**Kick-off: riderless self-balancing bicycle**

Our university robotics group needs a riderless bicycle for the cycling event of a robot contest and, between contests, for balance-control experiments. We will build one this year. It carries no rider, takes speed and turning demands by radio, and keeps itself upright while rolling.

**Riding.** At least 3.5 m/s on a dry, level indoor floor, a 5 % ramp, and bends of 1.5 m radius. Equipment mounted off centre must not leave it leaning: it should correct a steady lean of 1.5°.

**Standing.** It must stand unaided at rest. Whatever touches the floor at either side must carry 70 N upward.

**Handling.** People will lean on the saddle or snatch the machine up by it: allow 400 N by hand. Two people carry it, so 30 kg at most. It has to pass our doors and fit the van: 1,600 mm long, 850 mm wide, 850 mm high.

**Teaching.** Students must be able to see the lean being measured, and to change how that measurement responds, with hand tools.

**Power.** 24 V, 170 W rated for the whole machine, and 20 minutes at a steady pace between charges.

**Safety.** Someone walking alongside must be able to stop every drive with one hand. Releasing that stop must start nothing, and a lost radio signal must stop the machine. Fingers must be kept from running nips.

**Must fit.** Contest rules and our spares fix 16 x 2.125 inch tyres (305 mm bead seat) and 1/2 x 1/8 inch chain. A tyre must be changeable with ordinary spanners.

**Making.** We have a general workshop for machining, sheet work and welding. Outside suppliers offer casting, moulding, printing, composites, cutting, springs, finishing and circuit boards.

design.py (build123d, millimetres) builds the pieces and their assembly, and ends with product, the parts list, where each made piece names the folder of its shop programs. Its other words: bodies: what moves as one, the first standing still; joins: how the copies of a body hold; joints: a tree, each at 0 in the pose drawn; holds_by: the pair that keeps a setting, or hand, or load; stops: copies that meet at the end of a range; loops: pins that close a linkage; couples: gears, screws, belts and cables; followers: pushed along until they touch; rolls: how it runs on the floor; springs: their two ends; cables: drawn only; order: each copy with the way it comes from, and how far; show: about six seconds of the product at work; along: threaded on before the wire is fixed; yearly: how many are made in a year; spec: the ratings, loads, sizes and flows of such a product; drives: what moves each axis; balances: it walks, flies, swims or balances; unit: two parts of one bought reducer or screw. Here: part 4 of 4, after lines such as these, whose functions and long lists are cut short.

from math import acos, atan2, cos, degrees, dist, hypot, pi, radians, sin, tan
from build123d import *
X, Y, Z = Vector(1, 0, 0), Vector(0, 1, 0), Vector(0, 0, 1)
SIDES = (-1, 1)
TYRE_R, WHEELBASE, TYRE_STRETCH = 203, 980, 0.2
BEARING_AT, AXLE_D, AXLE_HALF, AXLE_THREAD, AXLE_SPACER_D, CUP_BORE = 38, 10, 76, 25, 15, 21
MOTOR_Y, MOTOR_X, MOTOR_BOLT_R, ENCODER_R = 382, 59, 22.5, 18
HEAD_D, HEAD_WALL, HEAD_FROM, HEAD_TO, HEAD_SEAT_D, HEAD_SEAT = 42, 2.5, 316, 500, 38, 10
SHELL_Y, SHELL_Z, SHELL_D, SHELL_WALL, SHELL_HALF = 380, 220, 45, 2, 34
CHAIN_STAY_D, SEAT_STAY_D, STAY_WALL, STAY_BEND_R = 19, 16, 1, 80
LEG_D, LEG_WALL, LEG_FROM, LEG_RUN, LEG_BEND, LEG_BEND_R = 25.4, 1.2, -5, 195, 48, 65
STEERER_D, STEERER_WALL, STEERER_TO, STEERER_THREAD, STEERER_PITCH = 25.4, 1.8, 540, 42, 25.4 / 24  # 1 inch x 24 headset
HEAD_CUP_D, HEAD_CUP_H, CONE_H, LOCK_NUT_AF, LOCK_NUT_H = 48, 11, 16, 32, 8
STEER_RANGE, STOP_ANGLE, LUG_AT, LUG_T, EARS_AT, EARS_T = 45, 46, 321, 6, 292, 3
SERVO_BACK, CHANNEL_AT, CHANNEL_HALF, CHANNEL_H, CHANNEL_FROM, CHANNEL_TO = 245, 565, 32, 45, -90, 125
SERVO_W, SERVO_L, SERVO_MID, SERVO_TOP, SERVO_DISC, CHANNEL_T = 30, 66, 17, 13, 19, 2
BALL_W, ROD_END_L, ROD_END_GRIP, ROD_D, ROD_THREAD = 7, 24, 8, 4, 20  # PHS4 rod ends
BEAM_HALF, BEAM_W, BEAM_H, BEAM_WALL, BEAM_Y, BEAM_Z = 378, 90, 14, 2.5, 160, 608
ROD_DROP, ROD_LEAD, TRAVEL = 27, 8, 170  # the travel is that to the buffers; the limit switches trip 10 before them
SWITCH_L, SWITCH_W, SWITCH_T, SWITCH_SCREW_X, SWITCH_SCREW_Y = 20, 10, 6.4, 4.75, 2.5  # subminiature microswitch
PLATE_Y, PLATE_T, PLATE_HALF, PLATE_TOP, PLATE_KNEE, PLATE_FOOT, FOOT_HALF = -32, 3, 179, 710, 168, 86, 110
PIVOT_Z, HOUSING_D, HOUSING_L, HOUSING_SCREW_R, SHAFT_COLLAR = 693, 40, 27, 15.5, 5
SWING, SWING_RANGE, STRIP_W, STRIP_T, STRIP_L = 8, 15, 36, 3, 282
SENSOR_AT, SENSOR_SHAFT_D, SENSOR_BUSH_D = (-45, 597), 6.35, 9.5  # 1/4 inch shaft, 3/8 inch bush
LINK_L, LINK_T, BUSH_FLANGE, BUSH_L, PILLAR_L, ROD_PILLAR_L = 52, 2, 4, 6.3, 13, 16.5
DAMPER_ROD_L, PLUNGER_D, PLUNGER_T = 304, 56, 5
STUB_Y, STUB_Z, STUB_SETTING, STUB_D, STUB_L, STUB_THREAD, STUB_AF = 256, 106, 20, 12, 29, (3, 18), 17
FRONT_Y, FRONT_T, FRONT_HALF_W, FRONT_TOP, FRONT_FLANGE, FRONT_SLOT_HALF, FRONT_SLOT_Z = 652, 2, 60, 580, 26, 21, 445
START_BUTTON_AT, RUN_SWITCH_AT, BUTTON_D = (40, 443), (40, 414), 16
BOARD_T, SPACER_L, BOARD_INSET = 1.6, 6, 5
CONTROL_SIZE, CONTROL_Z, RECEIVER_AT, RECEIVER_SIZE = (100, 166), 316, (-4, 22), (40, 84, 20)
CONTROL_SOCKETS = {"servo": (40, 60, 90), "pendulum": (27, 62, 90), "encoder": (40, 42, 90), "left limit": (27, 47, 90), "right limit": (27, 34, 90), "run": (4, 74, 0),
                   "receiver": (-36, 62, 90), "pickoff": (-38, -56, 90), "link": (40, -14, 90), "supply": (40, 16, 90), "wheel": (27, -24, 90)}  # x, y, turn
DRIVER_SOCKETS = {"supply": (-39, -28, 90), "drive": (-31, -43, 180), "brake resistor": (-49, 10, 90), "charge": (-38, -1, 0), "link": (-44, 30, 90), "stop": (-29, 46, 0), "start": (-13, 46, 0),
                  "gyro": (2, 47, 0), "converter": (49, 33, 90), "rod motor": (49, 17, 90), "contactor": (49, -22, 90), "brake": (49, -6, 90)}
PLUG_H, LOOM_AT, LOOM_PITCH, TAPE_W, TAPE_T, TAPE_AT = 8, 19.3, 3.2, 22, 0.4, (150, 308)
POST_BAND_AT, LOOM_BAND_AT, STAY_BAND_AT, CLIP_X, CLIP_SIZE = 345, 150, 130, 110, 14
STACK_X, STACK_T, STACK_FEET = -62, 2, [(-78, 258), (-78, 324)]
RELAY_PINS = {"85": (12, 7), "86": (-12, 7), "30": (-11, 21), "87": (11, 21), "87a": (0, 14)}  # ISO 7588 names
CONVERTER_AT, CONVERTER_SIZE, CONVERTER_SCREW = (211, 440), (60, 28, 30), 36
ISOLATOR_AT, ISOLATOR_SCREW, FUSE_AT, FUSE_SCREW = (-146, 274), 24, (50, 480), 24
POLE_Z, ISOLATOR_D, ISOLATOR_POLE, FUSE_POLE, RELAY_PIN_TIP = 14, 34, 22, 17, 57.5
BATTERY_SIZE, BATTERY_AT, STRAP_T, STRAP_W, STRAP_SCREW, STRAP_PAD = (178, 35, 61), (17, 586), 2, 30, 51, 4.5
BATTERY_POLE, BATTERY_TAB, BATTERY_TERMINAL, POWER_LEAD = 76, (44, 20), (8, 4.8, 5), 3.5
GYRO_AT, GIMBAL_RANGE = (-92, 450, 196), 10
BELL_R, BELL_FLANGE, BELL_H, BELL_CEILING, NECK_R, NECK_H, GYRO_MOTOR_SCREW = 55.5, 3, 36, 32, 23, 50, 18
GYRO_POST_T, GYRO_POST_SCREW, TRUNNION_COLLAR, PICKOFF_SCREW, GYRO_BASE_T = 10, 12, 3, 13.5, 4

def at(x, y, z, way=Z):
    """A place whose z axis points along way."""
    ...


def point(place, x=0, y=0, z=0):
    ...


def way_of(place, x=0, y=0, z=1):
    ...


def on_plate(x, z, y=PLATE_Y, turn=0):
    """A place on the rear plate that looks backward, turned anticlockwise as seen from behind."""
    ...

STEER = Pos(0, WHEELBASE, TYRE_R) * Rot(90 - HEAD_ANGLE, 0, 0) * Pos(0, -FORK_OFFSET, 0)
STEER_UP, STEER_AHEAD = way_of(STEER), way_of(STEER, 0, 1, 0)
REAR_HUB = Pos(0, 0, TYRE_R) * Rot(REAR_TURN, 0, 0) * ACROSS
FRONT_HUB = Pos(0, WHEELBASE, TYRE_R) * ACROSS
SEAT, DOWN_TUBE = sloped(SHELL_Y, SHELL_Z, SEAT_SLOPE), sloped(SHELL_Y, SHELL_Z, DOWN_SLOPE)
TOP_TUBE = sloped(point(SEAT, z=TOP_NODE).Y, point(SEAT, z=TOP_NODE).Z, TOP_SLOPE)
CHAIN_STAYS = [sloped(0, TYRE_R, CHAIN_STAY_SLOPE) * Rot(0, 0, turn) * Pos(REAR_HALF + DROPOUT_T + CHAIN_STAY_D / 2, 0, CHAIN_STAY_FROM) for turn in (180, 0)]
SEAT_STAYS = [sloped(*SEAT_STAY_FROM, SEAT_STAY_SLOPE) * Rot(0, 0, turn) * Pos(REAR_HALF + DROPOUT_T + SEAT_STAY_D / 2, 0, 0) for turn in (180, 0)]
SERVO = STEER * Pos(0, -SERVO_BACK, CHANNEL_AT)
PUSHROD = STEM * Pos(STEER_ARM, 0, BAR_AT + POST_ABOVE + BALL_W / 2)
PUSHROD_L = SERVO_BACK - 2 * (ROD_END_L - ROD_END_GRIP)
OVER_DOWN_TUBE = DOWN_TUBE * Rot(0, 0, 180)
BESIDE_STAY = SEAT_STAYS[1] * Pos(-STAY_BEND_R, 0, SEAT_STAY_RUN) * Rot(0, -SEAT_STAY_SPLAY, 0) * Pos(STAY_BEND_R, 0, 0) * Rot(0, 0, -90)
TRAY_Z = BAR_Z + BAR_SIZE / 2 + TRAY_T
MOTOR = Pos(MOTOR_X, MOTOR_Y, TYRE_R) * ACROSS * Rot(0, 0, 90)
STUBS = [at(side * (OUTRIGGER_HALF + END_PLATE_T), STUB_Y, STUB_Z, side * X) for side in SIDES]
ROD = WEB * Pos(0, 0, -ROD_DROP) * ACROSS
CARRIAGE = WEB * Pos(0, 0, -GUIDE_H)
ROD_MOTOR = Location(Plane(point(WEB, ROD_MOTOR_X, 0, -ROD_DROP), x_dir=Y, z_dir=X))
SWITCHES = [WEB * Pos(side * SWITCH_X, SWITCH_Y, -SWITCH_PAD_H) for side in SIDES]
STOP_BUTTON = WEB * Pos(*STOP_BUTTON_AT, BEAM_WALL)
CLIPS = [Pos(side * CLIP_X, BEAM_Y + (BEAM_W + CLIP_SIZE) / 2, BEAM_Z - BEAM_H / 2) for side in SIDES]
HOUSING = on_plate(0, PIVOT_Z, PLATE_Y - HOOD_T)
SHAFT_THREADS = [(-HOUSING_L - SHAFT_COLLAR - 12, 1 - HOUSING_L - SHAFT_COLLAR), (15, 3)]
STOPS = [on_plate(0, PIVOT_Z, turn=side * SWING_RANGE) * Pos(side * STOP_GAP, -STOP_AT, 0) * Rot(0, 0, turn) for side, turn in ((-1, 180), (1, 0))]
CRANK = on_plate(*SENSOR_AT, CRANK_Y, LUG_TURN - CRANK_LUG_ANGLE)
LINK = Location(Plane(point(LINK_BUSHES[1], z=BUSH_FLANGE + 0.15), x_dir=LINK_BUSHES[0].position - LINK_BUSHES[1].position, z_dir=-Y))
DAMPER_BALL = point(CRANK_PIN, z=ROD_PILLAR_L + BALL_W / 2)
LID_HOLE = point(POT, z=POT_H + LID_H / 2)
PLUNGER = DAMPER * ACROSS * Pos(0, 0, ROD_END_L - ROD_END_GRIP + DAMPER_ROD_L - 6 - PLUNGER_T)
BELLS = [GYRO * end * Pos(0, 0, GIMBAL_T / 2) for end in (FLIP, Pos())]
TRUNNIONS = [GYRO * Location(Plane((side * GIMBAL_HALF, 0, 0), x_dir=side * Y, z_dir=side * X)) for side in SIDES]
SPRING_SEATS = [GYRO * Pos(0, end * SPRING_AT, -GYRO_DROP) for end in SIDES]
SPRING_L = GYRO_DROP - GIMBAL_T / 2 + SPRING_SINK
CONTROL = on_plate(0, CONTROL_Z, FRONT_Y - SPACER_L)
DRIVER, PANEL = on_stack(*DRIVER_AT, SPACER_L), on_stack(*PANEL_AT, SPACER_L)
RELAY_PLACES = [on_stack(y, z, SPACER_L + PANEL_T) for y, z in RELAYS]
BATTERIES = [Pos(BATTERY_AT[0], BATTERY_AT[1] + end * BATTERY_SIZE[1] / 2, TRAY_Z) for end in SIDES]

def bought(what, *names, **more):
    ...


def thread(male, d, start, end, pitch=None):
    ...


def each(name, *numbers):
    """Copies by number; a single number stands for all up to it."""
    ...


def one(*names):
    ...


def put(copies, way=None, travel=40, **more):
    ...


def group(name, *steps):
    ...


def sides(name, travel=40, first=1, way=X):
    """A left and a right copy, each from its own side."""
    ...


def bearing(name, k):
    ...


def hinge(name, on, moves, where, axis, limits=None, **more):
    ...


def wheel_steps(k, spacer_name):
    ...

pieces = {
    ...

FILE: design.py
    **{name: {"bought": f"ribbed tube plug {d}", "material": "LDPE", "finish": "#e3d21e plastic"}
       for name, d in (("Shell plug", SHELL_D), ("Chain stay plug", CHAIN_STAY_D), ("Seat stay plug", SEAT_STAY_D), ("Leg plug", LEG_D))},
    **bought("adhesive cloth tape, 22 wide", "Tape band", material="fabric", finish="#a0a39c plastic", grams=1),
    **bought("adhesive cloth tape, black, 22 wide", "Post band", "Loom band", "Stay band", material="fabric", finish="black plastic", grams=1),
    **bought("self-adhesive cable clip 11 x 11", "Cable clip", material="PA6", finish="black plastic", grams=1.5),
    **bought("adhesive cloth tape, 34 wide", "Tape patch", material="fabric", finish="#4c504a plastic", grams=1),
    **bought("FOOT 10x3", "Stop pad"), **bought("FOOT 8x3", "Gimbal pad"), **bought("FOOT 12x6", "End buffer"), **bought("INSERT M5x8", "Wheel insert", "Saddle insert", "Disc insert"),
    **bought("CLINCH M4", "Cheek nut", "Tray clinch nut", "Beam nut", "Pot bracket nut", "Gyro base nut", "Converter nut"), **bought("CLINCH M5", "Flange nut", "Plate nut"),
    **bought("STANDOFF M3x8", "Standoff"), **bought("ISO2338 3x8", "Block dowel"), **bought("ISO4762 M2x25", "Switch screw"), **bought("ISO4762 M3x8", "Bell screw", "Gyro motor screw"),
    **bought("ISO4762 M3x10", "Rod nut screw"), **bought("ISO4762 M3x25", "Carriage screw"), **bought("ISO4762 M4x16", "Spare post screw"),
    **bought("ISO4762 M5x35", "Stem bolt"), **bought("ISO4762 M5x50", "Weight screw"),
    **bought("ISO4762 M6x16", "Tray bolt", "Outrigger bolt"), **bought("ISO4762 M6x90", "Seat bolt"),
    **bought("ISO7380 M3x8", "Servo arm screw", "Pickoff screw", "Gimbal damper screw", "Counterweight screw"),
    **bought("ISO7380 M4x8", "Channel screw", "Hood foot screw", "Beam screw", "Rail screw", "Stack screw", "Strap screw"), **bought("ISO7380 M4x10", "Gyro base screw", "Pot screw"),
    **bought("ISO7380 M4x12", "Block screw", "End stop screw", "Servo screw"), **bought("ISO7380 M4x14", "Rod motor screw", "Lid screw"), **bought("ISO7380 M4x16", "Housing screw", "Strip pin screw"),
    **bought("ISO7380 M4x20", "Ball post screw"), **bought("ISO7380 M4x25", "Crank pin screw"), **bought("ISO7380 M4x30", "Arm pin screw", "Damper pin screw"),
    **bought("ISO7380 M5x8", "Front plate screw", "Disc screw"), **bought("ISO7380 M5x10", "Cheek screw", "Drive motor screw", "Front boss screw", "Saddle screw"),
    **bought("ISO7380 M5x12", "Sprocket screw"), **bought("ISO7380 M5x14", "Bracket screw"), **bought("ISO7380 M6x16", "Cross bar screw", "Bob screw"),
    **bought("ISO7045 M3x8", "Heat sink screw", "Device screw", "Board screw"),
    **bought("ISO7045 M4x8", "Pot bracket screw", "Converter screw", "Unit screw"), **bought("ISO7045 M4x10", "Strip screw"), **bought("ISO7045 M4x12", "Relay screw"),
    **bought("ISO7045 M5x8", "Hood screw"), **bought("ISO7045 M5x10", "Stop screw"), **bought("ISO10642 M4x12", "Gyro post screw"),
    **bought("ISO4026 M3x3", "Rotor screw"), **bought("ISO4026 M3x6", "Crank screw"), **bought("ISO4026 M4x6", "Coupling screw"),
    **bought("ISO4032 M4", "Rod lock nut", "Plunger nut"), **bought("ISO4032 M8", "Sprocket nut"),
    **bought("ISO10511 M4", "Servo nut", "Arm pin nut", "Strip screw nut", "Strip pin nut", "Plunger lock nut", "Relay nut"), **bought("ISO10511 M10", "Axle nut"),
    **bought("ISO10511 M5", "Stem nut", "Bracket nut"), **bought("ISO10511 M6", "Tray nut", "Seat nut"), **bought("ISO10511 M8", "Stub nut", "Rod retaining nut", "Strip nut", "Pivot nut"),
    **bought("ISO7089 M8", "Stub washer", "Strip washer"), **bought("ISO7089 M10", "Axle washer"),
}
pieces["Steerer"]["threads"] = [thread(True, STEERER_D, (0, 0, 0), (0, 0, -STEERER_THREAD), STEERER_PITCH)]
pieces["Headset cone"]["threads"] = [thread(False, STEERER_D, (0, 0, 0), (0, 0, CONE_H), STEERER_PITCH)]
pieces["Axle"]["threads"] = [thread(True, AXLE_D, (0, 0, side * AXLE_HALF), (0, 0, side * (AXLE_HALF - AXLE_THREAD))) for side in SIDES]
pieces["Pendulum shaft"]["threads"] = [thread(True, 8, (0, 0, tip), (0, 0, root)) for tip, root in SHAFT_THREADS]
pieces["Stub axle"]["threads"] = [thread(True, 8, (0, 0, -STUB_THREAD[0]), (0, 0, -STUB_THREAD[1]))]
for name, length in (("Pushrod", PUSHROD_L), ("Damper rod", DAMPER_ROD_L)):
    pieces[name]["threads"] = [thread(True, ROD_D, (0, 0, 0), (0, 0, ROD_THREAD)), thread(True, ROD_D, (0, 0, length), (0, 0, length - ROD_THREAD))]
pieces["Lock nut"]["threads"] = [thread(False, STEERER_D, (0, 0, 0), (0, 0, LOCK_NUT_H), STEERER_PITCH)]

welds = [("Seat tube-1", "Bracket shell-1"), ("Down tube-1", "Bracket shell-1"), ("Down tube-1", "Seat tube-1"), ("Top tube-1", "Seat tube-1"), ("Top tube-1", "Head tube-1"),
         ("Down tube-1", "Head tube-1"), ("Left seat stay-1", "Seat tube-1"), ("Right seat stay-1", "Seat tube-1"), ("Left seat stay-1", "Left dropout-1"),
         ("Right seat stay-1", "Right dropout-1"), ("Chain stay-1", "Left dropout-1"), ("Chain stay-2", "Right dropout-1"),
         ("Front boss-1", "Down tube-1"), ("Stop lug-1", "Head tube-1"), ("Stop pin-1", "Stop lug-1"),
         ("Crown sleeve-1", "Steerer-1"), ("Stop ears-1", "Crown sleeve-1"), ("Seat post-1", "Post plate-1"), ("Post rib-1", "Post plate-1"),
         *((f"{side} cradle-1", other) for k, side in ((1, "Left"), (2, "Right")) for other in ("Bracket shell-1", f"Chain stay-{k}")),
         *((f"{a}-{k}", b.format(k)) for k in (1, 2) for a, b in (("Chain stay", "Bracket shell-1"), ("Servo boss", "Top tube-1"),
                                                                  ("Fork leg", "Crown sleeve-1"), ("Fork leg", "Front dropout-{}"), ("Outrigger plate", "Outrigger bar-1")))]  # all TIG
presses = [*((copy, sheet) for sheet, copies in (("Tray-1", each("Tray clinch nut", 8) + each("Flange nut", 2)), ("Beam-1", each("Beam nut", 8)), ("Gyro base-1", each("Gyro base nut", 3)),
                                                 ("Rear plate-1", each("Plate nut", 4) + each("Pot bracket nut", 2)), ("Front plate-1", each("Standoff", 4)),
                                                 ("Stack plate-1", each("Standoff", *range(5, 13)) + each("Converter nut", 2)),
                                                 ("Servo cheek-1", each("Cheek nut", 2)), ("Servo cheek-2", each("Cheek nut", 3, 4))) for copy in copies),
           *((f"Block dowel-{k}", f"Rod block-{(k + 1) // 2}") for k in range(1, 5)), *((cup, "Head tube-1") for cup in each("Headset cup", 2)),
           *((f"Disc insert-{k}", f"Wheel-{(k + 11) // 12}") for k in range(1, 25)),
           *((copy, "Wheel-1") for copy in each("Wheel insert", 3)), *((copy, "Saddle-1") for copy in each("Saddle insert", 4)),
           *((copy, "Gimbal frame-1") for copy in one("Trunnion", "Damper trunnion")), ("Flywheel-1", "Rotor shaft-1"), ("Pickoff rotor-1", "Trunnion-1"), ("Steering buffer-1", "Stop pin-1"),
           *((f"Hub outer ring-{k}", f"Hub cup-{k}") for k in range(1, 5)), ("Headset inner ring-1", "Crown sleeve-1"), ("Headset inner ring-2", "Headset cone-1"),
           *((f"{a}-{k}", b.format(k)) for k in (1, 2) for a, b in (("Tyre", "Wheel-{}"), ("Outrigger tyre", "Outrigger wheel-{}"), ("Headset outer ring", "Headset cup-{}"),
                                                                    ("Rod outer ring", "Rod block-{}"), ("Pivot outer ring", "Pendulum housing-1"), ("Rotor inner ring", "Rotor shaft-1"),
                                                                    ("Shell plug", "Bracket shell-1"),
                                                                    ("Chain stay plug", "Chain stay-{}"), ("Leg plug", "Fork leg-{}"))),
           ("Seat stay plug-1", "Left seat stay-1"), ("Seat stay plug-2", "Right seat stay-1"), ("Gimbal inner ring-1", "Trunnion-1"), ("Gimbal inner ring-2", "Damper trunnion-1"),
           *((f"Terminal boot-{k}", f"Battery-{(k + 1) // 2}") for k in range(1, 5)), *((boot, "Isolator contacts-1") for boot in each("Stud boot", 2))]
glued = [("Tape patch-1", "Rear plate-1"), ("Tape band-1", "Top tube-1"), ("Tape band-2", "Down tube-1"), ("Receiver-1", "Control board-1"), ("Strap pad-1", "Battery strap-1"),
         ("Post band-1", "Seat post-1"), ("Loom band-1", "Down tube-1"), ("Stay band-1", "Right seat stay-1"), *((clip, "Beam-1") for clip in each("Cable clip", 2)),
         *((f"{pad}-{k}", f"{seat}-{k}") for k in (1, 2) for pad, seat in (("Stop pad", "Pendulum stop"), ("Gimbal pad", "Spring post"), ("End buffer", "End stop"))),
         *((pad, "Tray-1") for pad in each("Tab pad", 2)), ("Tab pad-3", "Battery-1"), ("Tab pad-4", "Battery-2"),  # self-adhesive, down to here
         *((f"Hub cup-{k}", f"Wheel-{(k + 1) // 2}") for k in range(1, 5)),  # epoxy on the knurl; it sets with the wheel on its axle in a truing stand, so both bearings lie in line and the rim runs true
         ("Post core-1", "Seat post-1"), *((f"Rotor outer ring-{k}", f"Gyro bell-{k}") for k in (1, 2))]  # retaining compound; it sets once the bells are screwed down
soldered = [(device, "Driver board-1") for device in one("Drive MOSFET", "Freewheel diode")]

# Frame, fork, seat post and outrigger bar are welded, then reamed and painted before anything is fitted.
# Every thread without a nylon-insert nut or a lock nut takes medium threadlocker, but those in plastic.
# The rod blocks are lined up by running the carriage from end to end before they are dowelled. The pickoff's rotor is slipped to the middle of its track.
# The tyres are levered over their rims ("opened"), and the oil is poured in before the pot's lid goes on
order = [
    put("Bracket shell-1"), put("Seat tube-1", way_of(SEAT)), put("Down tube-1", way_of(DOWN_TUBE), 60), put("Top tube-1", way_of(TOP_TUBE)), put("Head tube-1", STEER_AHEAD),
    put(each("Servo boss", 2), X, 70), put("Front boss-1", X, 130), put("Stop lug-1", -STEER_AHEAD), put("Stop pin-1", -STEER_UP, 20),
    put("Chain stay-1", -way_of(CHAIN_STAYS[0])), put("Chain stay-2", -way_of(CHAIN_STAYS[1])), put("Left seat stay-1", -way_of(SEAT_STAYS[0]) - X / 2), put("Right seat stay-1", -way_of(SEAT_STAYS[1]) + X / 2),
    put(one("Left dropout", "Right dropout"), -Z, 90), put(one("Left cradle", "Right cradle"), -Z),
    group("fork", put("Steerer-1"), put("Crown sleeve-1", -STEER_UP, 90), put("Stop ears-1", -STEER_UP, 70), *sides("Fork leg"), put(each("Front dropout", 2), -STEER_UP, 70)),
    group("seat post", put("Seat post-1"), put("Post plate-1", Z), put("Post rib-1", Z), put("Post core-1", -way_of(SEAT), 30)),
    group("outriggers", put("Outrigger bar-1"), *sides("Outrigger plate"), put("Stub washer-1", -X), put("Stub washer-2", X),
          *(step for k, way in ((1, -X), (2, X)) for step in (put(f"Outrigger wheel-{k}", way), put(f"Outrigger tyre-{k}", in_place="opened"), put(f"Stub axle-{k}", way, 60),
                                                              put(f"Stub washer-{k + 2}", -way, 16), put(f"Stub nut-{k}", -way, 16)))),
    *sides("Shell plug", 20), put(each("Chain stay plug", 2), -way_of(CHAIN_STAYS[0]), 15), put(each("Seat stay plug", 2), -way_of(SEAT_STAYS[0]), 15),
    put("Steering buffer-1", -STEER_UP, 30),
    *sides("Headset cup", 20, way=STEER_UP), put(bearing("Headset", 1), -STEER_UP, 20), put(bearing("Headset", 2), STEER_UP, 20), put("@fork", -STEER_UP, 260),
    put(each("Leg plug", 2), -STEER_UP, 20),
    put("Headset cone-1", STEER_UP, 50), put("Lock nut-1", STEER_UP), put("Stem-1", STEER_UP, 60), put("Stem bolt-1", -X), put("Stem nut-1", X, 15),
    put("Cross bar-1", X, 130), put("Cross bar screw-1", STEER_UP, 25), *sides("Ball post", 50), put("Spare post screw-1", STEER_UP, 25),
    group("tray", put("Tray-1"), put(each("Tray clinch nut", 8), -Z, 10), put(each("Flange nut", 2), -Y, 10)),
    put("@tray", -Z), put(each("Tray bolt", 2), -Z), put(each("Tray nut", 2), Z, 15), put("@outriggers", -Z), put(each("Outrigger bolt", 3), -Z, 55), put(each("Tray nut", 5, 6, 7), Z, 12),
    group("front plate", put("Front plate-1"), put(each("Standoff", 4), Y, 12)),
    put("@front plate", path=[[0, SPACER_L + 0.4, 0], [0, 0, -200]]), *sides("Front boss screw", 20), put(each("Front plate screw", 2), Y, 15),
    put("Start button-1", -Y), put("Start button nut-1", Y, 25), put("Run switch-1", Y, 30), put("Run switch nut-1", -Y, 25),
    group("rear wheel", *wheel_steps(1, "Rear spacer"), put("Rear sprocket-1", X), put(each("Sprocket screw", 3), X, 20)), put("@rear wheel", -Z, 120),
    group("drive", put("Motor mount-1"), put(one("Drive motor", "Drive motor shaft"), X, 50), put(each("Drive motor screw", 4), -X, 20), put("Drive sprocket-1", -X, 20), put("Sprocket nut-1", -X, 20)),
    put("@drive", X, 90), put(each("Tray bolt", 3, 4), -Z), put(each("Tray nut", 3, 4), Z, 15), put("Chain-1", in_place="threaded"),
    put("@seat post", way_of(SEAT), 150),
    group("stack", put("Stack plate-1"), put(each("Standoff", *range(5, 13)), X, 12), put(each("Converter nut", 2), X, 10), put("Heat sink-1", -X), put(each("Heat sink screw", 2), X, 15),
          group("driver", put("Driver board-1"), put(one("Drive MOSFET", "Freewheel diode"), -X, 10)), put("@driver", -X), put(each("Board screw", 5, 6, 7, 8), -X, 20), put(each("Device screw", 2), Z, 10),
          put("Converter-1", -X), put(each("Converter screw", 2), -X, 15)),
    put("@stack", -X, 90), put(each("Stack screw", 2), Z, 15), put("Stack spacer-1", -Y), put("Seat bolt-1", -X, 100), put("Seat nut-1", X, 15),
    group("relays", put("Relay panel-1"), put(each("Relay", 2), -X), put(each("Relay screw", 2), -X, 15), put(each("Relay nut", 2), X, 10)),
    put("@relays", -X), put(each("Board screw", 9, 10, 11, 12), -X, 20),
    put("Control board-1", -Y, 15), put(each("Board screw", 4), -Y, 20), put("Receiver-1", -Y, 15),
    group("isolator", put(one("Isolator", "Isolator contacts")), *sides("Stud boot", 15)), put("@isolator", Z), put("Fuse holder-1", Z), put(each("Unit screw", 4), Z, 15), *sides("Tab pad", 15, way=-X),
    *(put(battery, path=[[0, 0, 25], [220, 0, 0]]) for battery in each("Battery", 2)), *sides("Tab pad", 10, 3, Y),
    group("strap", put("Battery strap-1"), put("Strap pad-1", -Z, 70)), put("@strap", path=[[0, 0, 25], [200, 0, 0]]), put(each("Strap screw", 2), Z, 15),
    put(each("Terminal boot", 4), Z, 10),
    group("rotor", put("Rotor shaft-1"), put("Flywheel-1", Z, 70), put(bearing("Rotor", 1), -Z, 20), put(bearing("Rotor", 2), Z, 25)),
    group("gyro", put("Gimbal frame-1"), put("Trunnion-1", -X, 20), put("Damper trunnion-1", X, 20), put("Gyro bell-1", -Z, 20), put(each("Bell screw", 4), -Z, 15),
          put("Counterweight-1", -Z, 15), put(each("Counterweight screw", 2), -Z, 15), put("@rotor", Z, 70), put("Gyro bell-2", Z, 70),
          put(each("Bell screw", 5, 6, 7, 8), Z, 15), put(one("Gyro motor", "Gyro motor shaft"), Z, 20), put(each("Gyro motor screw", 2), Z, 15), *sides("Rotor screw", 30),
          put(bearing("Gimbal", 1), -X, 25), put(bearing("Gimbal", 2), X, 25), *sides("Gyro post", 30), put(one("Pickoff", "Pickoff rotor"), -X, 20), put(each("Pickoff screw", 2), -X, 15),
          put(one("Gimbal damper", "Gimbal damper rotor"), X, 20), put(each("Gimbal damper screw", 2), X, 15),
          group("gyro base", put("Gyro base-1"), put(each("Gyro base nut", 3), Z, 10), put(each("Spring post", 2), Z), put(each("Gyro post screw", 5, 6), -Z, 20), put(each("Gimbal pad", 2), Z, 10), put(each("Gimbal spring", 2), Z, 60)),
          put("@gyro base", -Z, 70), put(each("Gyro post screw", 4), -Z, 20)),
    put("@gyro", -X, 200), put(each("Gyro base screw", 3), -Z, 15),
    group("screwed rod", put(one("Screwed rod", "Rod nut")), put("Carriage-1", -X, 450), put(each("Rod nut screw", 2), X, 15), *sides("Rod block", 50),
          put(bearing("Rod", 1), -X, 30), put(bearing("Rod", 2), X, 30), put("Rod retaining nut-1", -X, 20), put("Coupling-1", X, 25), put("Coupling screw-1", -Z, 15)),
    group("rod motor", put("Rod motor plate-1"), put(one("Rod motor", "Rod motor shaft"), X), put(each("Rod motor screw", 2), -X, 20)),
    group("beam", put("Beam-1"), put(each("Beam nut", 8), -Z, 15), put(one("Rail", "Guide block"), -Z, 20), put(each("Rail screw", 6), Z, 15),
          put(each("End stop", 2), -Z, 20), put(each("End stop screw", 4), Z, 20), *sides("End buffer", 10, way=-X),
          put(each("Switch pad", 2), -Z, 20), *(put([f"Limit switch-{k}", f"Limit plunger-{k}"], -Z, 20) for k in (1, 2)), put(each("Switch screw", 4), -Z, 30),
          put("@screwed rod", -Z), put(each("Block screw", 4), Z, 20), put(each("Carriage screw", 4), -Z, 35), put(each("Block dowel", 4), Z, 12),
          put("@rod motor", X, 130), put(each("Block screw", 5, 6), Z, 20),
          put("Coupling screw-2", -Z, 15), put("Stop button-1", Z), put("Stop button nut-1", -Z, 25), put("Balance weight-1", -Z), put(each("Weight screw", 2), -Z, 65)),
    put("@beam", path=[[0, 0, -10], [0, -200, 0]]), put(each("Beam screw", 4), Z, 15),
    put("Left plate bracket-1", -X, 30), put("Plate bracket-1", X, 30), *sides("Axle washer", 20), *sides("Axle nut", 20),
    group("rear plate", put("Rear plate-1"), put(each("Plate nut", 4) + each("Pot bracket nut", 2), Y, 10)),
    put("@rear plate", -Y, 220), put(each("Bracket screw", 4), -Y, 20), put(each("Bracket nut", 4), Y, 12),
    put("Hood-1", Z, 50), put(each("Hood screw", 2), -Y, 15), put(each("Hood foot screw", 4), Z, 15),
    group("pivot", put("Pendulum housing-1"), put(bearing("Pivot", 2), -Y, 15), put("Bearing sleeve-1", Y, 30), put(bearing("Pivot", 1), Y, 15), put("Pendulum shaft-1", -Y, 50), put("Pivot nut-1", Y, 15)),
    put("@pivot", -Y, 20), put(each("Housing screw", 2), Y, 220),
    put(one("Potentiometer", "Potentiometer shaft"), Y), put("Potentiometer nut-1", -Y, 30), put("Crank-1", -Y, 20), put("Crank screw-1", way_of(CRANK, 1, 0, 0), 15),
    put(each("Pendulum stop", 2), -Y), put(each("Stop screw", 2), -Y, 15), put("Stop pad-1", -way_of(STOPS[0], 1, 0, 0), 10), put("Stop pad-2", -way_of(STOPS[1], 1, 0, 0), 10),
    group("pendulum", put("Pendulum strip-1"), put("Bob-1", -Y), put("Bob screw-1", Y, 25), put("Strip screw-1", -Y, 15), put("Strip screw nut-1", Y, 10)),
    put("@pendulum", -Y, 30), put("Strip washer-1", -Y, 20), put("Strip nut-1", -Y, 20),
    put("Pillar-2", -Y, 20), put(each("Link bush", 2), -Y, 15), put("Link-1", -Y, 15), put(one("Strip pin screw", "Crank pin screw"), -Y, 30), put("Strip pin nut-1", Y, 8),
    group("damper", put("Damper rod-1"), put("Plunger nut-1", way_of(PLUNGER), 25), put("Plunger-1", way_of(PLUNGER), 25), put("Plunger lock nut-1", way_of(PLUNGER), 15),
          put("Damping pot-1", -Z, 110), put("Pot lid-1", -way_of(PLUNGER), 260), put("Rod lock nut-3", -way_of(PLUNGER), 20), put(["Rod end-3", "Rod end ball-3"], -way_of(PLUNGER), 20),
          put("Pot bracket-1", -Z, 170), put(each("Pot screw", 2), -Z, 15)),
    put("Rod pillar-1", -Y, 20), put("@damper", -Y), put(each("Pot bracket screw", 2), -Y, 15), put("Lid screw-1", Y, 20), put("Damper pin screw-1", -Y),
    group("saddle", put("Saddle-1"), put(each("Saddle insert", 4), -Z, 15)), put("@saddle", Y, 185), *(put(f"Saddle screw-{k}", path=[[0, 0, -20], [0, -10 if k < 3 else 10, -90], [(-1) ** k * 250, 0, 0]]) for k in range(1, 5)),
    *(step for k, way in ((1, -X), (2, X)) for step in (group(f"cheek {k}", put(f"Servo cheek-{k}"), put(each("Cheek nut", 2 * k - 1, 2 * k), -way, 10)),
                                                        put(f"@cheek {k}", way, 20), put(each("Cheek screw", 2 * k - 1, 2 * k), way, 15))),
    group("servo", put("Servo channel-1"), put(one("Servo", "Servo output"), STEER_UP, 50), put(each("Servo screw", 4), STEER_UP, 15), put(each("Servo nut", 4), -STEER_UP, 50)),
    put("@servo", STEER_UP, 50), put(each("Channel screw", 2), -X, 15), put(each("Channel screw", 3, 4), X, 15),
    put("Servo arm-1", STEER_UP, 15), put(each("Servo arm screw", 4), STEER_UP, 15), put("Pillar-1", -STEER_UP, 20),
    group("pushrod", put("Pushrod-1"), put("Rod lock nut-1", STEER_AHEAD, 20), put("Rod lock nut-2", -STEER_AHEAD, 20),
          put(["Rod end-1", "Rod end ball-1"], STEER_AHEAD, 20), put(["Rod end-2", "Rod end ball-2"], -STEER_AHEAD, 20)),
    put("@pushrod", X), put("Ball post screw-1", STEER_UP, 30), put("Arm pin screw-1", -STEER_UP, 35), put("Arm pin nut-1", STEER_UP, 12),
    group("front wheel", *wheel_steps(2, "Front spacer")), put("@front wheel", -STEER_UP, 120), *sides("Axle washer", 25, 3), *sides("Axle nut", 25, 3),
    put(each("Cable clip", 2), Y, 10), put(each("Tape band", 2) + one("Post band", "Loom band", "Stay band"), in_place="wound"), put("Tape patch-1", -Y, 10),
]


def socket(board, name, pin=0):
    """Where a lead meets a board; pin is its distance from the socket's middle."""
    x, y, turn = (CONTROL_SOCKETS if board is CONTROL else DRIVER_SOCKETS)[name]
    return board * Pos(x, y, BOARD_T) * Rot(0, 0, turn) * Pos(pin, 0)


def pole(battery, side):
    return BATTERIES[battery] * Pos(side * BATTERY_POLE, 0, BATTERY_SIZE[2] + BATTERY_TERMINAL[2])


def relay_pin(relay, name, shift=0):
    return RELAY_PLACES[relay] * at(RELAY_PINS[name][0] + shift, -RELAY_PIN_TIP, RELAY_PINS[name][1], -Y)


def stud(side):
    return Pos(ISOLATOR_AT[0] + side * ISOLATOR_POLE, ISOLATOR_AT[1], TRAY_Z + POLE_Z + 3)


def blade(end):
    return at(FUSE_AT[0], FUSE_AT[1] + end * FUSE_POLE, TRAY_Z + POLE_Z, end * Y)


def converter_lead(y):
    return at(STACK_X - CONVERTER_SIZE[2] / 2, CONVERTER_AT[0] + y, CONVERTER_AT[1] + CONVERTER_SIZE[1] / 2)


def motor_lead(side):
    return at(MOTOR_X + 120, MOTOR_Y, TYRE_R + 31.5) * Pos(side * 4, 0)


def rod_motor_pin(side):
    return ROD_MOTOR * Pos(side * 5, 0, 80)


def gyro_pin(side):
    return BELLS[1] * Pos(0, side * 8, NECK_H + 34)


def start_pin(side):
    return on_plate(*START_BUTTON_AT, FRONT_Y) * at(side * 3.5, 0, -24, -Z)


def limit_pin(k):
    return SWITCHES[k] * at(0, SWITCH_W / 2, -SWITCH_T / 2, Y)


def under(tube, lane, along, out=LOOM_AT):
    """A spot in the row of leads that a band holds against a tube."""
    return point(tube, lane * LOOM_PITCH, out, along)


def clipped(clip, x, y, z):
    """A spot in line with a cable clip; y and z pick a corner of its opening, or its middle."""
    return point(CLIPS[clip], x, y * CLIP_SIZE / 4, z * CLIP_SIZE / 4)


def lead(d, colour, start, *way, last="frame"):
    """A cable between two terminals, each with its straight length, that rounds every corner of its way as widely as it can."""
    (first, out), (end, back) = start, way[-1]
    spots = [first.position, point(first, z=out), *map(Vector, way[:-1]), point(end, z=back), end.position]
    runs = [b - a for a, b in zip(spots, spots[1:])]
    room = [out - PLUG_H, *(run.length / 2 for run in runs[1:-1]), back - PLUG_H]
    stations = [(spots[0], runs[0])]
    for k, corner in enumerate(spots[1:-1]):
        for sign, run in ((-1, runs[k]), (1, runs[k + 1])):
            spot = corner + run.normalized() * sign * min(room[k:k + 2])
            if (spot - stations[-1][0]).length > 2:
                stations.append((spot, run))
    route = [["frame", list(spot), list(run.normalized())] for spot, run in stations[:None if last == "frame" else -3]]
    return {"d": d, "finish": f"{colour} rubber", "through": [*route, [last, list(spots[-1]), list(runs[-1].normalized())]]}


#   24 V battery rail: two 12 V batteries in series, 20 A fuse, key isolator, XT60 plug on the driver board. All peaks together, 27 A, last tenths of a second.
#   24 V drive rail, held to 20 A by the driver board's shunt and comparator: XT60 plug, contactor (Relay-1), brake relay (Relay-2), drive motor, MOSFET.
#       At rest, and when the controller slows the machine before a bend, the brake relay lays the board's brake resistor across the motor. The controller reads current, battery voltage and the motor's encoder, and shuts a stalled drive off.
#       A second shunt, in the driver board's minus lead, reads the whole machine's current; by it the controller throttles the drive motor to keep the total at 170 W.
#   24 V board rail, behind the driver board's 7.5 A fuse: charging socket (27.6 V, 0.6 A), stop button.
#   24 V armed rail, 6.7 A peak, through the stop button, then the start button or the relay that holds across it: both relay coils, the DRV8871 bridge of the rod motor (2.9 A limit),
#       the gyro motor's MOSFET (1.8 A) and the converter. The stop button so cuts all four drives, and letting it out starts nothing.
#       A controller that hangs drops this rail too; a transmitter that is switched off drops both relay coils, by a timer of its own.
#   7.4 V, 8 A from the converter: steering servo (5 A peak) and control board.
#   5 V, 0.2 A from the control board's regulator: controller, receiver, pendulum potentiometer, gimbal pickoff, both encoders, limit switches, run switch.
cables = [
    # Power, 2.5 mm2
    lead(POWER_LEAD, "black", (pole(0, -1), 29), (-59, 586, 232), (pole(1, -1), 29)),  # link between the batteries
    lead(POWER_LEAD, "#c8341c", (pole(0, 1), 36), (84, 528, 226), (58, 540, 180), (blade(1), 35)),  # plus to the fuse
    lead(POWER_LEAD, "#c8341c", (blade(-1), 30), (45, 440, 250), (20, 410, 325), (-45, 380, 335), (-84, 344, 322), (-120, 310, 250), (-160, 278, 205), (stud(-1), 32)),  # fuse to the isolator
    lead(POWER_LEAD, "#c8341c", (stud(1), 50), (-130, 284, 250), (-146, 294, 305), (socket(DRIVER, "supply", 3.6), 70)),  # isolator to the driver board
    lead(POWER_LEAD, "black", (socket(DRIVER, "supply", -3.6), 44), (-108, 340, 310), (-30, 384, 302), under(OVER_DOWN_TUBE, -1.8, 120, 20), under(OVER_DOWN_TUBE, -1.8, 180, 20), (57, 553, 347), (91, 601, 270), (pole(1, 1), 50)),  # driver board to minus
    lead(POWER_LEAD, "#dd7a26", (socket(DRIVER, "drive", 3.6), 44), (-118, 276, 280), (-132, 254, 215), (-130, 234, 150), (relay_pin(0, "30"), 30)),  # driver board to the contactor
    lead(POWER_LEAD, "#d9c230", (relay_pin(0, "87"), 28), (-129, 219, 146), (-119, 231, 208), (-127, 264, 200), (-130, 268, 147), (relay_pin(1, "87"), 28)),  # contactor to the brake relay
    lead(POWER_LEAD, "#c8341c", (relay_pin(1, "30"), 25), (-108, 326, 146), (-106, 344, 230), (-86, 362, 322), (-19, 394, 350), (100, 395, 309), (motor_lead(1), 45)),  # brake relay to the drive motor
    lead(POWER_LEAD, "black", (socket(DRIVER, "drive", -3.6), 62), (-128, 334, 322), (-40, 398, 312), (100, 385, 295), (motor_lead(-1), 40)),  # drive motor to the driver board
    lead(POWER_LEAD, "#21459c", (relay_pin(1, "87a"), 23), (-92, 322, 146), (-98, 326, 215), (-104, 332, 290), (-130, 316, 345), (socket(DRIVER, "brake resistor"), 56)),  # brake contact to its resistor
    # Driver board, 0.75 and 0.5 mm2
    lead(2, "#21459c", (relay_pin(0, "85"), 20), (-84, 195, 150), (-81, 187, 250), (-112, 200, 305), (socket(DRIVER, "contactor", -1.3), 36)),  # contactor coil
    lead(2, "#21459c", (relay_pin(0, "86"), 22), (-90, 205, 143), (-104, 205, 200), (-110, 208, 290), (-126, 214, 320), (socket(DRIVER, "contactor", 1.3), 46)),  # its return
    lead(2, "#21459c", (relay_pin(1, "85"), 20), (-104, 252, 150), (-104, 250, 230), (-108, 244, 300), (-114, 228, 345), (socket(DRIVER, "brake", -1.3), 34)),  # brake coil
    lead(2, "#d8d2bd", (relay_pin(1, "86"), 20), (-80, 316, 150), (-92, 310, 225), (-104, 268, 270), (-122, 244, 335), (socket(DRIVER, "brake", 1.3), 44)),  # its return
    lead(2.4, "#21459c", (converter_lead(-22), 30), (-112, 205, 482), (-134, 226, 440), (socket(DRIVER, "converter", -2), 48)),  # converter input
    lead(2.4, "#21459c", (converter_lead(-16), 24), (-108, 210, 474), (-124, 220, 442), (socket(DRIVER, "converter", 2), 40)),  # its return
    lead(4, "#c8341c", (STOP_BUTTON * at(0, 0, -24, -Z), 26), (240, 232, 556), (232, 232, 600), (196, 212, 601), clipped(1, 30, 0, 0), clipped(1, -30, 0, 0), (20, 226, 570), (-45, 232, 530), (-116, 272, 475), (socket(DRIVER, "stop"), 50)),  # stop button, two cores
    lead(2, "#21459c", (start_pin(-1), 24), (14, 700, 445), under(DOWN_TUBE, -0.5, 385), under(DOWN_TUBE, -0.5, 270), (-30, 540, 340), (-51, 420, 350), (-93, 320, 440), (socket(DRIVER, "start", -6), 30)),  # start button
    lead(2, "#21459c", (start_pin(1), 36), (20, 715, 452), under(DOWN_TUBE, 0.5, 400), under(DOWN_TUBE, 0.5, 255), (-30, 531, 325), (-54, 420, 344), (-98, 316, 450), (socket(DRIVER, "start", 6), 36)),  # its return
    lead(1.6, "#c8341c", (socket(DRIVER, "gyro", -1.3), 34), (-106, 300, 393), (-75, 379, 320), (-45, 440, 290), (-50, 450, 325), (gyro_pin(1), 36), last="gimbal"),  # gyro motor
    lead(1.6, "#d8d2bd", (socket(DRIVER, "gyro", 1.3), 40), (-110, 300, 390), (-75, 385, 312), (-40, 446, 284), (-46, 456, 332), (gyro_pin(-1), 42), last="gimbal"),  # return of the gyro motor
    lead(2.2, "#c8341c", (rod_motor_pin(-1), 22), (364, 160, 535), (320, 178, 522), (226, 212, 578), (190, 208.5, 597.5), clipped(1, 30, -1, -1), clipped(1, -30, -1, -1), (20, 216, 560), (-40, 215, 520), (-90, 200, 495), (-138, 222, 465), (-144, 222, 410), (socket(DRIVER, "rod motor", -2.5), 56)),  # rod motor
    lead(2.2, "black", (rod_motor_pin(1), 24), (367, 168, 530), (320, 184, 518), (229, 220, 572), (192, 215.5, 597.5), clipped(1, 30, 1, -1), clipped(1, -30, 1, -1), (20, 221, 556), (-40, 221, 516), (-91, 206, 492), (-134, 232, 462), (-138, 230, 414), (socket(DRIVER, "rod motor", 2.5), 50)),  # its return

    # Control board; the signal leads have two to ten cores
    lead(2.4, "#c8341c", (converter_lead(22), 24), (-49, 289, 477), (-32, 370, 370), (-15, 420, 310), under(OVER_DOWN_TUBE, 0.7, 120, 20), under(OVER_DOWN_TUBE, 0.7, 180, 20), (30, 526, 397), (43, 570, 350), (socket(CONTROL, "supply", 2), 45)),  # converter output
    lead(2.4, "black", (converter_lead(16), 28), (-47, 290, 483), (-36, 370, 372), (-18, 420, 305), under(OVER_DOWN_TUBE, 1.6, 120, 20), under(OVER_DOWN_TUBE, 1.6, 180, 20), (34, 532, 378), (43, 571, 345), (socket(CONTROL, "supply", -2), 42)),  # its return
    lead(4.4, "#55565a", (socket(DRIVER, "link"), 34), (-95, 348, 380), (-17, 412, 298), under(OVER_DOWN_TUBE, -0.5, 120, 20), under(OVER_DOWN_TUBE, -0.5, 180, 20), (32, 533, 393), (52, 565, 335), (socket(CONTROL, "link"), 45)),  # link between the boards
    lead(3, "black", (SERVO * at(0, SERVO_MID + SERVO_L / 2, -30, Y), 34), (23, 600, 590), (25, 596, 520), (12, 580, 452), (14, 574, 420), (38, 572, 392), (socket(CONTROL, "servo"), 36)),  # servo
    lead(3, "black", (on_plate(*SENSOR_AT, PLATE_Y + PLATE_T) * at(0, 15, -8, -Z), 40), (-41, 100, BEAM_Z + 2), (-41, 225, BEAM_Z + 2), (-39, 256, 591), under(SEAT, -1.5, 370), under(SEAT, -1.5, 320), (-33, 320, 470), (-30, 345, 431), under(TOP_TUBE, -1.5, 90), under(TOP_TUBE, -1.5, 230), (22, 560, 470), (27, 600, 410), (socket(CONTROL, "pendulum"), 30)),  # pendulum potentiometer
    lead(3, "#55565a", (ROD_MOTOR * at(14.9, 0, 73, X), 30), (300, 215, 594), (232, 210, 604.5), clipped(1, 30, -1, 1), clipped(1, -30, -1, 1), (32, 246, 603), under(SEAT, 0.5, 370), under(SEAT, 0.5, 320), (27, 320, 468), (25, 345, 426), under(TOP_TUBE, 0.5, 90), under(TOP_TUBE, 0.5, 230), (27, 564, 453), (44, 596, 385), (socket(CONTROL, "encoder"), 47)),  # encoder
    lead(3, "black", (limit_pin(0), 28), (-166, 232, 602), clipped(0, -30, 0, 0), clipped(0, 30, 0, 0), (-27, 252, 592), under(SEAT, -0.5, 370), under(SEAT, -0.5, 320), (-28, 320, 469), (-26, 345, 427), under(TOP_TUBE, -0.5, 90), under(TOP_TUBE, -0.5, 230), (22, 560, 454), (27, 592, 395), (socket(CONTROL, "left limit"), 42)),  # left limit switch
    lead(3, "black", (limit_pin(1), 34), (166, 238, 606), clipped(1, 30, 1, 1), clipped(1, -30, 1, 1), (36, 245, 599), under(SEAT, 1.5, 370), under(SEAT, 1.5, 320), (32, 320, 470), (30, 345, 430), under(TOP_TUBE, 1.5, 90), under(TOP_TUBE, 1.5, 230), (28, 560, 450), (31, 588, 385), (socket(CONTROL, "right limit"), 50)),  # right limit switch
    lead(3, "#55565a", (TRUNNIONS[0] * at(0, -10, TRUNNION_COLLAR + GYRO_POST_T + 5, -Y), 30), (-172, 510, 150), (-110, 570, 215), (socket(CONTROL, "pickoff"), 40)),  # gimbal pickoff
    lead(3, "#55565a", (at(MOTOR_X + 135, MOTOR_Y + ENCODER_R, TYRE_R, Y), 30), (150, 490, 250), (50, 570, 292), (socket(CONTROL, "wheel"), 40)),  # drive motor's encoder
    lead(2.4, "#e0a092", (socket(CONTROL, "receiver"), 24), (-62, 620, 365), (-56, 622, 315), (CONTROL * at(RECEIVER_AT[0] - RECEIVER_SIZE[0] / 2, -10, 12, -X), 24)),  # receiver
    lead(3, "black", (on_plate(*RUN_SWITCH_AT, FRONT_Y + FRONT_T) * at(0, 0, -15, -Z), 26), (10, 700, 432), (11, 659, 436), (20, 610, 408), (socket(CONTROL, "run"), 31)),  # run switch
    lead(1.6, "black", (CONTROL * at(RECEIVER_AT[0] + RECEIVER_SIZE[0] / 2, -8, 12, X), 16), (34, 590, 312), (30, 470, 335), (32, 330, 385), under(BESIDE_STAY, 0, 160, 9.3), under(BESIDE_STAY, 0, 100, 9.3), (61, 111, 325), (62, 30, 368), (60, -40, 378), (95, -38, 386), (107, -68, 479), (at(103, PLATE_Y - 0.8, 642, -Z), 39)),  # aerial, taped to the rear plate
]

product = {
    "name": "Riderless self-balancing bicycle",
    "yearly": 1,
    "pieces": pieces,
    "bodies": {
        "frame": one("Bracket shell"),
        "fork": [*one("Steerer", "Crown sleeve", "Stop ears", "Headset cone", "Lock nut", "Stem", "Stem bolt", "Stem nut", "Cross bar", "Cross bar screw", "Spare post screw",
                      "Ball post screw", "Rod end ball"), *each("Fork leg", 2), *each("Leg plug", 2), *each("Front dropout", 2), *each("Headset inner ring", 2), *each("Ball post", 2), "Axle-2",
                 *each("Front spacer", 2), *each("Hub inner ring", 3, 4), *each("Axle washer", 3, 4), *each("Axle nut", 3, 4)],
        "rear wheel": [*one("Wheel", "Inner tube", "Tyre", "Rear sprocket"), *each("Hub cup", 2), *each("Hub outer ring", 2), *each("Wheel insert", 3), *each("Sprocket screw", 3),
                       *each("Wheel disc", 4), *each("Disc insert", 12), *each("Disc screw", 12)],
        "front wheel": ["Wheel-2", "Inner tube-2", "Tyre-2", *each("Hub cup", 3, 4), *each("Hub outer ring", 3, 4),
                        *each("Wheel disc", 5, 6, 7, 8), *each("Disc insert", *range(13, 25)), *each("Disc screw", *range(13, 25))],
        "drive sprocket": one("Drive motor shaft", "Drive sprocket", "Sprocket nut"),
        "servo arm": [*one("Servo output", "Servo arm", "Pillar", "Arm pin screw", "Arm pin nut"), *each("Servo arm screw", 4), "Rod end ball-2"],
        "pushrod": ["Pushrod-1", *each("Rod end", 2), *each("Rod lock nut", 2)],
        "weight": [*one("Guide block", "Carriage", "Rod nut", "Balance weight"), *each("Rod nut screw", 2), *each("Carriage screw", 4), *each("Weight screw", 2)],
        "screwed rod": [*one("Screwed rod", "Rod retaining nut", "Coupling", "Rod motor shaft"), *each("Rod inner ring", 2), *each("Coupling screw", 2)],
        "pendulum": [*one("Pendulum shaft", "Bearing sleeve", "Pivot nut", "Pendulum strip", "Strip washer", "Strip nut", "Bob", "Bob screw", "Link bush", "Strip pin screw", "Strip pin nut",
                          "Strip screw", "Strip screw nut"), *each("Pivot inner ring", 2)],
        "crank": [*one("Potentiometer shaft", "Crank", "Crank screw", "Crank pin screw", "Rod pillar", "Damper pin screw"), "Pillar-2", "Link bush-2", "Rod end ball-3"],
        "link": ["Link-1"],
        "damper": [*one("Damper rod", "Plunger", "Plunger nut", "Plunger lock nut"), "Rod end-3", "Rod lock nut-3"],
        "gimbal": [*one("Gimbal frame", "Gyro motor", "Pickoff rotor", "Trunnion", "Damper trunnion", "Gimbal damper rotor", "Counterweight"), *each("Gimbal inner ring", 2), *each("Gyro bell", 2), *each("Bell screw", 8),
                   *each("Rotor outer ring", 2), *each("Gyro motor screw", 2), *each("Counterweight screw", 2)],
        "flywheel": [*one("Rotor shaft", "Flywheel", "Gyro motor shaft"), *each("Rotor screw", 2), *each("Rotor inner ring", 2)],
        "left plunger": ["Limit plunger-1"],
        "right plunger": ["Limit plunger-2"],
        **{f"{side} stub axle": [f"Stub axle-{k}", f"Stub nut-{k}", *each("Stub washer", k, k + 2)] for k, side in ((1, "left"), (2, "right"))},
        **{f"{side} outrigger wheel": [f"Outrigger wheel-{k}", f"Outrigger tyre-{k}"] for k, side in ((1, "left"), (2, "right"))},
    },
    "joins": [[*pair, kind] for kind, pairs in (("weld", welds), ("press", presses), ("glue", glued), ("solder", soldered)) for pair in pairs],
    "joints": [
        hinge("rear wheel", "frame", "rear wheel", REAR_HUB.position, -X),
        hinge("drive sprocket", "frame", "drive sprocket", MOTOR.position, -X),
        hinge("steering", "frame", "fork", point(STEER, z=(HEAD_FROM + HEAD_TO) / 2), STEER_UP, [-STEER_RANGE, STEER_RANGE]),  # the servo's range; the stop is one degree further
        hinge("front wheel", "fork", "front wheel", FRONT_HUB.position, -X),
        hinge("servo arm", "frame", "servo arm", point(SERVO, z=SERVO_TOP), STEER_UP),
        hinge("pushrod", "fork", "pushrod", PUSHROD.position, STEER_UP),  # the rod ends are ball joints that work in one plane
        {"name": "balance weight", "type": "slide", "on": "frame", "moves": "weight", "at": list(CARRIAGE.position), "axis": list(X), "range": [-TRAVEL, TRAVEL]},
        *({"name": f"{side} limit", "type": "slide", "on": "frame", "moves": f"{side} plunger", "at": list(point(switch, 0, -SWITCH_W / 2, -SWITCH_T / 2)), "axis": list(Y), "range": [0, 2]}
          for side, switch in zip(("left", "right"), SWITCHES)),
        hinge("screwed rod", "frame", "screwed rod", ROD.position, -X),
        hinge("pendulum", "frame", "pendulum", point(HOUSING, z=HOUSING_L / 2), -Y, [-SWING_RANGE - SWING, SWING_RANGE - SWING], holds_by="load"),
        hinge("potentiometer", "frame", "crank", on_plate(*SENSOR_AT).position, -Y),
        hinge("link", "pendulum", "link", point(LINK, LINK_L, 0, LINK_T / 2), -Y),
        hinge("damper rod", "crank", "damper", DAMPER_BALL, -Y),
        hinge("gimbal", "frame", "gimbal", GYRO_AT, X, [-GIMBAL_RANGE, GIMBAL_RANGE]),
        hinge("gyro spin", "gimbal", "flywheel", GYRO_AT, Z),
        *({"name": f"{side} outrigger setting", "type": "slide", "on": "frame", "moves": f"{side} stub axle", "at": list(stub.position), "axis": list(Z), "range": [-STUB_SETTING, STUB_SETTING],
           "holds_by": [f"Stub washer-{k + 2}", f"Outrigger plate-{k}"]} for k, side, stub in zip((1, 2), ("left", "right"), STUBS)),
        *(hinge(f"{side} outrigger wheel", f"{side} stub axle", f"{side} outrigger wheel", point(stub, z=STUB_L / 2), -X) for side, stub in zip(("left", "right"), STUBS)),
    ],
    "stops": [{"joint": "pendulum", "at": side * SWING_RANGE - SWING, "between": ["Pendulum strip-1", f"Stop pad-{k}"]} for k, side in zip((1, 2), SIDES)]
    + [{"joint": "gimbal", "at": -side * GIMBAL_RANGE, "between": ["Gimbal frame-1", f"Gimbal pad-{k}"]} for k, side in zip((1, 2), SIDES)]
    + [{"joint": "balance weight", "at": side * TRAVEL, "between": ["Carriage-1", f"End buffer-{k}"]} for k, side in zip((1, 2), SIDES)]
    + [{"joint": f"{name} outrigger setting", "at": end * STUB_SETTING, "between": [f"Stub axle-{k}", f"Outrigger plate-{k}"]} for k, name in ((1, "left"), (2, "right")) for end in SIDES],
    "loops": [{"between": ["pushrod", "servo arm"], "at": list(point(PUSHROD, y=-SERVO_BACK)), "axis": list(STEER_UP)},
              {"between": ["link", "crank"], "at": list(point(LINK, z=LINK_T / 2)), "axis": list(-Y)},
              {"between": ["damper", "frame"], "type": "slot", "at": list(LID_HOLE), "axis": list(-Y), "along": list(way_of(PLUNGER))}],  # the rod passes loosely through the lid's hole
    "couples": [{"follows": "drive sprocket", "drive": "rear wheel", "between": ["Drive sprocket-1", "Rear sprocket-1"], "belt": "Chain-1"},
                {"follows": "screwed rod", "drive": "balance weight", "ratio": 360 / ROD_LEAD, "between": ["Screwed rod-1", "Rod nut-1"], "unit": True}],
    "followers": [{"joint": f"{side} limit", "between": [f"Limit plunger-{k}", "Carriage-1"], "toward": -1} for k, side in ((1, "left"), (2, "right"))],  # each switch has its own return spring
    "springs": [{"copy": f"Gimbal spring-{k}", "from": ["frame", list(seat.position)], "to": ["gimbal", list(point(seat, z=SPRING_L))]} for k, seat in zip((1, 2), SPRING_SEATS)],
    "rolls": {"along": list(Y), "wheels": [["rear wheel", "Tyre-1"], ["front wheel", "Tyre-2"]], "driven_by": "rear wheel"},
    "balances": True,
    "drives": [{"joint": "rear wheel", "by": one("Drive motor", "Drive motor shaft"), "rated": 4.7, "peak": 14, "speed": 1236},  # 14.5:1, 206 rpm, 4.4 m/s
               {"joint": "steering", "by": one("Servo", "Servo output"), "rated": 2.9, "peak": 5.9, "speed": 417},
               {"joint": "balance weight", "by": one("Rod motor", "Rod motor shaft"), "rated": 30, "peak": 120, "speed": 240},
               {"joint": "gyro spin", "by": one("Gyro motor", "Gyro motor shaft"), "rated": 0.014, "peak": 0.05, "speed": 48000}],
    "cables": cables,
    "order": order,
    "show": [{"move": {"gyro spin": 720, "rear wheel": 90}, "seconds": 1, "steady": True},
             {"move": {"gyro spin": 1800, "rear wheel": 230, "pendulum": -20, "gimbal": 8, "steering": 30, "balance weight": 155}, "seconds": 1.5},
             {"move": {"gyro spin": 3240, "rear wheel": 420, "pendulum": 5, "gimbal": -8, "steering": -30, "balance weight": -155}, "seconds": 2},
             {"move": {"gyro spin": 4320, "rear wheel": 560, "pendulum": -8, "gimbal": 0, "steering": 0, "balance weight": 0}, "seconds": 1.5}],
    "spec": {"grams": 27000, "size": [2 * BEAM_HALF, WHEELBASE + 2 * TYRE_R, 738], "volts": 24, "watts": 170,
             "loads": [{"on": "Saddle-1", "newtons": 400},  # no rider: a hand leans on it, or snatches the bicycle up by it
                       *({"on": tyre, "newtons": 70, "way": list(Z)} for tyre in each("Outrigger tyre", 2))]},  # 1.5 times the load at rest
}
